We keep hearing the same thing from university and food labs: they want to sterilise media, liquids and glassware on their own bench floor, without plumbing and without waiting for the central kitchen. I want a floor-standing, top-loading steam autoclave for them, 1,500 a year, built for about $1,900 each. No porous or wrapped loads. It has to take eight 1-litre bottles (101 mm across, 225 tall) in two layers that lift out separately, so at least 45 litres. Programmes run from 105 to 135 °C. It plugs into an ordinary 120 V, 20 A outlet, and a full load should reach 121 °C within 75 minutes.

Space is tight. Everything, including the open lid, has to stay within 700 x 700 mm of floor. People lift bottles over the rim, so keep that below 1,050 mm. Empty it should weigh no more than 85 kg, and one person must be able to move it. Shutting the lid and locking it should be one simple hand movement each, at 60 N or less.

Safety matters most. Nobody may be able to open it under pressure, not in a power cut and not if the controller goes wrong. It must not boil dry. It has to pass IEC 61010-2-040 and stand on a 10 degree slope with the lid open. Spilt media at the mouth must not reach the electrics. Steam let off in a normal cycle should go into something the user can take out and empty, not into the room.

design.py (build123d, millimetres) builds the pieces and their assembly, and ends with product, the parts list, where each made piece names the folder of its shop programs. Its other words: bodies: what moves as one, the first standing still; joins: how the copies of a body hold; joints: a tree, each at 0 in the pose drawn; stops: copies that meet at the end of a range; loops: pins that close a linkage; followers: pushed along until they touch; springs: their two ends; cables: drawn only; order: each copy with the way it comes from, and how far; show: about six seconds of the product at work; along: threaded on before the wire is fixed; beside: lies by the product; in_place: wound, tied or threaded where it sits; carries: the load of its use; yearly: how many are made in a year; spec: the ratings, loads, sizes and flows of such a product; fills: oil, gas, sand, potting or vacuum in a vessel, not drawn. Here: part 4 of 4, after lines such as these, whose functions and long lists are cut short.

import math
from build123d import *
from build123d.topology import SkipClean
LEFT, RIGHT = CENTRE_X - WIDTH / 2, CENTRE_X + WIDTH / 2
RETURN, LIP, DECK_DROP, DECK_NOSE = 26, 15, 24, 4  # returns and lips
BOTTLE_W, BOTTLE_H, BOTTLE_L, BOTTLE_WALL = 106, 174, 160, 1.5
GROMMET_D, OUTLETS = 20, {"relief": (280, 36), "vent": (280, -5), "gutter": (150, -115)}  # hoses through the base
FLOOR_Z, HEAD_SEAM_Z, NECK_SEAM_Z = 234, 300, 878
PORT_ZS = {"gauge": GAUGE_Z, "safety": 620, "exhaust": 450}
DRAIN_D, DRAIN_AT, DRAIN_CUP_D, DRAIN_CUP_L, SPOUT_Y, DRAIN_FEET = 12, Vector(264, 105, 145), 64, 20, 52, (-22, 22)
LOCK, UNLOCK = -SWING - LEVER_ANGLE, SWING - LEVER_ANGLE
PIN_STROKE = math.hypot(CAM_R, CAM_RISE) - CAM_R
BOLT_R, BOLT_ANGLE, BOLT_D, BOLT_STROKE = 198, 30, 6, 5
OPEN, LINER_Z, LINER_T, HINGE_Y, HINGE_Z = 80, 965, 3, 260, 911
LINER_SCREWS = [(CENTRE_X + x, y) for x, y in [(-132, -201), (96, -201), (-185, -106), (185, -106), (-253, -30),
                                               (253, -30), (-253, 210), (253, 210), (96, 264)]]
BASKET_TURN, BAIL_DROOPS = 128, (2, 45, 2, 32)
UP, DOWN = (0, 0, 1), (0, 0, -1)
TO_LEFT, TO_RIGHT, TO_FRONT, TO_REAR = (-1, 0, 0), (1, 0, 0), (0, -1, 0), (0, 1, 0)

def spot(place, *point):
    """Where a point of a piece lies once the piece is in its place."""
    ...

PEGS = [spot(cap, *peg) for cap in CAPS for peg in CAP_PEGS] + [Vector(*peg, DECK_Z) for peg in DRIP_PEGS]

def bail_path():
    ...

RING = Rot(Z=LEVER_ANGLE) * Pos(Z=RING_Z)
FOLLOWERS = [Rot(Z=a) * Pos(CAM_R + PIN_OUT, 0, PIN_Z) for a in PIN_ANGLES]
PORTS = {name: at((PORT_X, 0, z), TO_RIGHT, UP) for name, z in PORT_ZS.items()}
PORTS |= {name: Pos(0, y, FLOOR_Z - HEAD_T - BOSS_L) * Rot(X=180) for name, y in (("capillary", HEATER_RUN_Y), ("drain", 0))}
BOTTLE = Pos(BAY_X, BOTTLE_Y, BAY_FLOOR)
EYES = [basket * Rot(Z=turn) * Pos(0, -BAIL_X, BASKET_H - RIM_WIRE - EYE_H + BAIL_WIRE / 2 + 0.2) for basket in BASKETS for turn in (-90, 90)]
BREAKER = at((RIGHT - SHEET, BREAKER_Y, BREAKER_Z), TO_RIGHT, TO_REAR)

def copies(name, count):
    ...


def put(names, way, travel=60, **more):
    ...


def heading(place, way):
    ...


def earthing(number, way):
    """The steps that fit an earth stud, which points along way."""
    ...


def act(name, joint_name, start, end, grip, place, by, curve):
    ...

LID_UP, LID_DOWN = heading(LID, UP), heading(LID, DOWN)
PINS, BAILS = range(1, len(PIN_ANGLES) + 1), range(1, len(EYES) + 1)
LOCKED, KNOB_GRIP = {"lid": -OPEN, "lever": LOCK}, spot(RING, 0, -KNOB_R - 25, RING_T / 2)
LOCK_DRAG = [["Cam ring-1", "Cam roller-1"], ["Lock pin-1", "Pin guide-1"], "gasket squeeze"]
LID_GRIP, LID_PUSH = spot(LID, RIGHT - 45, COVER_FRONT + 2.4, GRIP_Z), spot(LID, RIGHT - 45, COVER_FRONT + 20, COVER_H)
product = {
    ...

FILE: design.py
    "order": [
        *[{"group": f"follower {i}", "steps": [{"put": [f"Follower-{i}"]}, put(f"Cam roller-{i}", UP), put(f"Slot roller-{i}", UP)]} for i in PINS],
        {"group": "heater", "steps": [
            {"put": ["Heater-1"]}, put(copies("Heater seal", 2), DOWN), put("Cut-out bulb-1", UP),
            {"put": copies("Bulb tie", 2), "in_place": "tied"}]},
        {"group": "vessel", "steps": [
            {"put": ["Flange-1"]}, put("Gutter wall-1", UP, 70), put("Carrier plate-1", UP, 130), put("Shell-1", DOWN), put("Bottom head-1", DOWN),
            put(copies("Port boss", len(PORT_ZS)), TO_RIGHT), put(copies("Port boss", len(PORTS))[len(PORT_ZS):], DOWN),
            put("Gutter barb-1", DOWN, 20), put("Splash lip-1", UP), put("Cam ring-1", DOWN, 720),
            put(copies("Ring bush", 4), DOWN), put(copies("Bush screw", 4), DOWN),
            put(copies("Pin guide", 6), UP), put(copies("Guide screw", 12), UP),
            *[put(f"Lock pin-{i}", heading(place, TO_RIGHT), 90) for i, place in zip(PINS, FOLLOWERS)],
            *[{"put": [f"@follower {i}"], "path": [(0, 0, -45), heading(place, (120, 0, 0))]} for i, place in zip(PINS, FOLLOWERS)],
            put(["Lock solenoid-1", "Solenoid bolt-1"], UP),
            put(["Lever switch-1", "Switch plunger-1"], DOWN), put(copies("Switch screw", 2), DOWN),
            put("Earth washer-8", DOWN), put("Earth screw-1", DOWN),
            put("@heater", UP, 760), put(copies("Heater nut", 2), DOWN), put(copies("Terminal boot", 2), DOWN),
            put(["Capillary gland-1"], DOWN), put("Drain hose-1", DOWN),
            {"put": ["Insulation-1"], "in_place": "wound"}, {"put": copies("Insulation band", 2), "in_place": "tied"},
            put(["Pipe fitting-1", *copies("Port tee", 2)], TO_RIGHT), put(["Temperature probe-1", "Vacuum breaker-1"], TO_RIGHT, 100),
            put(["Safety valve-1", "Exhaust valve-1"], UP, 25), put("Gauge pipe-1", TO_RIGHT)]},
        {"group": "hood", "steps": [{"put": ["Bay hood-1"]}, put("Wall grommet-1", UP)]},
        {"group": "electrics", "steps": [
            {"put": ["Electrics tray-1"]}, put("Wall grommet-2", TO_FRONT), put(copies("Standoff", 4), TO_LEFT),
            *earthing(1, TO_RIGHT), *earthing(2, TO_RIGHT),
            put(["Power supply-1", "Heater relay-1", "Contactor-1", "Control board-1"], TO_RIGHT, 110), put(copies("Supply screw", 2), TO_LEFT),
            put([*copies("Relay screw", 2), *copies("Contactor screw", 2), *copies("Board screw", 4)], TO_RIGHT, 110)]},
        {"group": "front", "steps": [
            {"put": ["Front panel-1"]}, *earthing(4, TO_LEFT),
            put(copies("Blank stud", 2), TO_FRONT), put("Blank panel-1", TO_REAR), put(copies("Blank nut", 2), TO_REAR),
            put(["Slot plate-1", "Bottle bezel-1"], TO_FRONT), put(["Gauge case-1", "Gauge dial-1", "Gauge hand-1", "Gauge window-1"], TO_FRONT, 80),
            put("Gauge ring-1", TO_REAR, 80), put("Manifold-1", TO_REAR), put(["Pressure sensor-1", "Pressure switch-1"], UP, 30)]},
        {"group": "rear", "steps": [
            {"put": ["Rear panel-1"]}, *earthing(5, TO_LEFT), put(["Lid switch-1", "Lid plunger-1"], TO_REAR), put(copies("Ear screw", 2), TO_REAR),
            put(["Panel boot-1", "Cord gland-1"], TO_REAR), put(["Gland nut-1", "Cut-out-1"], TO_FRONT), put("Cut-out nut-1", TO_REAR)]},
        {"group": "left", "steps": [{"put": ["Left panel-1"]}, *earthing(6, TO_RIGHT)]},
        {"group": "right", "steps": [
            {"put": ["Right panel-1"]}, *earthing(7, TO_LEFT), put(["Breaker-1", "Breaker rocker-1"], TO_LEFT),
            put(copies("Breaker screw", 2), TO_RIGHT)]},
        {"group": "deck", "steps": [
            {"put": ["Deck-1"]}, put([*copies("Corner cap", 2), "Strike-1", "Trim ring-1"], UP), put("Drip tray-1", UP),
            put(copies("Retainer", len(PEGS)), DOWN)]},
        {"group": "pressure lid", "steps": [{"put": ["Pressure lid-1"]}, put("Lid hub-1", LID_UP)]},
        {"group": "cover", "steps": [
            {"put": ["Lid cover-1"]}, put("Display seal-1", LID_DOWN, 100), put([*copies("Insert", len(LINER_SCREWS)), "Display-1"], LID_DOWN, 100),
            put(copies("Display screw", 4), LID_DOWN, 100)]},
        {"group": "lid", "steps": [
            {"put": ["Lid arm-1"]}, put("Hinge bush-1", TO_LEFT, 20), put("Hinge bush-2", TO_RIGHT, 20), put("Liner-1", LID_DOWN, 90),
            put(copies("Liner stud", 4), LID_DOWN), put(copies("Liner nut", 4), LID_UP), put("@pressure lid", LID_DOWN, 100),
            put(copies("Hub washer", 3), LID_UP), put(copies("Hub screw", 3), LID_UP),
            put(["Magnetic catch-1", "Switch block-1", "Conduit boot-1"], LID_DOWN, 80),
            put([*copies("Catch screw", 2), "Block screw-1"], LID_DOWN, 80)]},
        *[{"group": f"spring {i}", "steps": [{"put": [f"Spring arbor-{i}"]}, put(f"Balance spring-{i}", TO_RIGHT, 80)]} for i in (1, 2)],
        *[{"group": f"basket {i}", "steps": [
            {"put": [f"Basket floor-{i}"]}, put(f"Basket wall-{i}", UP), put(f"Bail-{2 * i}", UP, 150), put(f"Bail-{2 * i - 1}", UP),
            put(f"Basket rim-{i}", UP)]} for i in (1, 2)],
        {"group": "packing", "steps": [{"put": ["Hose packing-1"]}, put(copies("Hose elbow", 2), UP), put("Dip tube-1", DOWN)]},
        {"group": "bottle", "steps": [{"put": ["Exhaust bottle-1"]}, put("@packing", UP, 180)]},
        {"put": ["Base-1"]}, *earthing(3, UP), put([*copies("Post", 4), *copies("Base grommet", len(OUTLETS))], UP),
        put(copies("Foot bolt", 2), DOWN),
        *[put([f"Castor {part}-{i}" for part in ("stem", "fork", "wheel")], DOWN) for i in range(1, 5)],
        put([*copies("Castor nut", 4), *copies("Foot nut", 2)], UP, 30),
        put("@vessel", UP, 850), put(copies("Post screw", 8), DOWN, 30),
        put(["Drain valve-1", "Drain handle-1"], TO_RIGHT, 90), put(copies("Drain screw", 2), UP),
        {"put": ["@hood"], "path": [(0, 0, 20), (150, 0, 0)]}, put(copies("Hood screw", 2), TO_RIGHT, 140),
        put("Bottle bay-1", TO_FRONT, 220), put(copies("Bay screw", 3), UP, 120),
        put(["Bottle switch-1", "Bottle plunger-1"], TO_FRONT, 220), put(copies("Bottle switch screw", 2), TO_FRONT, 220),
        put("@electrics", TO_RIGHT, 150), put(copies("Tray screw", 3), TO_RIGHT, 140),
        put("Hinge bracket-1", TO_REAR), put(copies("Hinge washer", 4), TO_REAR, 100), put(copies("Hinge screw", 4), TO_REAR, 100),
        put("@rear", TO_REAR, 130), put(copies("Rear screw", 2), TO_REAR), put("Mains plug-1", TO_REAR),
        put("@front", TO_FRONT, 150), put("Knob-1", heading(RING, TO_FRONT)), put("Knob screw-1", DOWN),
        put("@left", TO_LEFT), put(copies("Panel screw", 12)[:6], TO_LEFT),
        put("@deck", UP), put(["Deck screw-1", "Deck screw-2"], TO_LEFT),
        put(["Drip screw-1", "Gasket-1"], UP), put("@spring 1", TO_REAR, 100), put("@spring 2", TO_REAR, 100),
        put("@lid", TO_REAR, 150), put("Hinge shaft-1", TO_RIGHT, 400), put("Hinge shaft-2", TO_RIGHT, 400), put(copies("E-clip", 4), DOWN, 20),
        # with the lid shut and locked, hinge and hub screws are tightened; then the cover goes on
        put("@cover", LID_UP, 100), put(copies("Liner screw", 6), LID_DOWN, 600),
        *[{"put": [f"Liner screw-{i}"], "path": [LID_DOWN * 45, (way * 250, 0, 0)]} for i, way in ((7, -1), (8, 1), (9, 1))],
        {"put": ["@right"], "path": [(0, 0, -DECK_DROP - 2), (80, 0, 0)]},
        put([*copies("Panel screw", 12)[6:], "Deck screw-3", "Deck screw-4"], TO_RIGHT),
        put("Heater cover-1", UP, 720), put("@basket 1", UP, 680), put("@basket 2", UP, 420), put("Load bottle-1", UP, 420),
        put("@bottle", TO_FRONT, 180),
    ],
    "show": [
        {"move": {"lever": UNLOCK}, "seconds": 0.5}, {"move": {"lid": -OPEN}, "seconds": 1.2}, {"move": {"lever": LOCK}, "seconds": 0.6},
        {"move": {"bolt": BOLT_STROKE, "gauge": 140}, "seconds": 0.8}, {"move": {"bolt": 0, "gauge": 0}, "seconds": 0.6},
        {"move": {"lever": UNLOCK}, "seconds": 0.6}, {"move": {"lid": 0}, "seconds": 1.2}, {"move": {"upper basket": 300}, "seconds": 1},
    ],
    "beside": ["Mains plug-1"],
    "carries": [{"on": ["Basket floor-2"], "newtons": 80}],
    "fills": [{"in": "Bottom head-1", "of": "water", "litres": 3.5}, {"in": "Exhaust bottle-1", "of": "water", "litres": 1}],
    "spec": {
        "size": [546, None, None], "grams": 74000, "volts": 120, "watts": 1850, "bar": 2.6, "range_c": [5, 135],
        "hot": {"Heater-1": 160},  # where the cut-out trips; under water the sheath runs at about 145 C
        "wetted": ["Shell-1", "Bottom head-1", "Flange-1", "Pressure lid-1", "Gasket-1", "Heater cover-1", "Basket wall-1", "Drain hose-1"],
        "meets": ["water", "ethanol", "autoclave"],
        "mates": [["Port boss-1", "G1/4"]],  # Rp1/4 has the sizes of G1/4
        "loads": [{"in": name, "bar": 2.6} for name in ("Shell-1", "Pressure lid-1")],
        "flows": [{"of": "water", "bar": 2.6, "in": (0, 0, FLOOR_Z - 2), "out": (RIGHT - 4, DRAIN_AT.Y + SPOUT_Y, DRAIN_AT.Z), "bore": 7,
                   "open": {**LOCKED, "drain": 90}, "shut": {**LOCKED, "drain": 0}}],
        "work": [{"drive": "lever", "by": "hand", "out": "pin 1", "travel": round(PIN_STROKE, 1), "newtons": 20}],
        "acts": [
            act("key press", "breaker", -10, 10, "Breaker rocker-1", spot(BREAKER, 0, -12, 3), ["the breaker's toggle spring"],
                [(-10, 0), (-2, 6), (4, 2), (10, 6)]),
            act("lid latch open", "lever", LOCK, UNLOCK, "Knob-1", KNOB_GRIP, LOCK_DRAG,
                [(LOCK, 25), (LOCK + 8, 18), (LOCK + 14, 6), (UNLOCK, 6)]),
            act("door open", "lid", -OPEN, 0, "Lid cover-1", LID_GRIP, [*copies("Balance spring", 2), "magnetic catch"],
                [(-OPEN, 32), (2 - OPEN, 5), (-60, 7), (-40, 5), (0, -8)]),
            act("lift basket", "upper basket", 0, 450, "Bail-3", spot(EYES[2] * Rot(X=-BAIL_DROOPS[2]), *(bail_path() @ 0.2)), [],
                [(0, 12), (450, 12)]),
            act("door shut", "lid", 0, -OPEN, "Lid cover-1", LID_PUSH, [*copies("Balance spring", 2), "gasket squeeze"],
                [(0, 10), (-40, -2), (-60, -4), (3 - OPEN, -2), (-OPEN, 13)]),
            act("lid latch shut", "lever", UNLOCK, LOCK, "Knob-1", KNOB_GRIP, LOCK_DRAG,
                [(UNLOCK, 6), (LOCK + 14, 6), (LOCK + 10, 30), (LOCK, 22)]),
            act("drawer", "bottle", 0, BOTTLE_L, "Exhaust bottle-1", spot(BOTTLE, 20, 13, 103), [["Exhaust bottle-1", "Bottle bay-1"]],
                [(0, 4), (5, 3), (BOTTLE_L, 3)]),
            act("open drain", "drain", 0, 90, "Drain handle-1", (RIGHT - 6, DRAIN_AT.Y, DRAIN_AT.Z + 15), ["the cock's seats"],
                [(0, 900), (10, 600), (90, 600)]),
        ],
    },
}
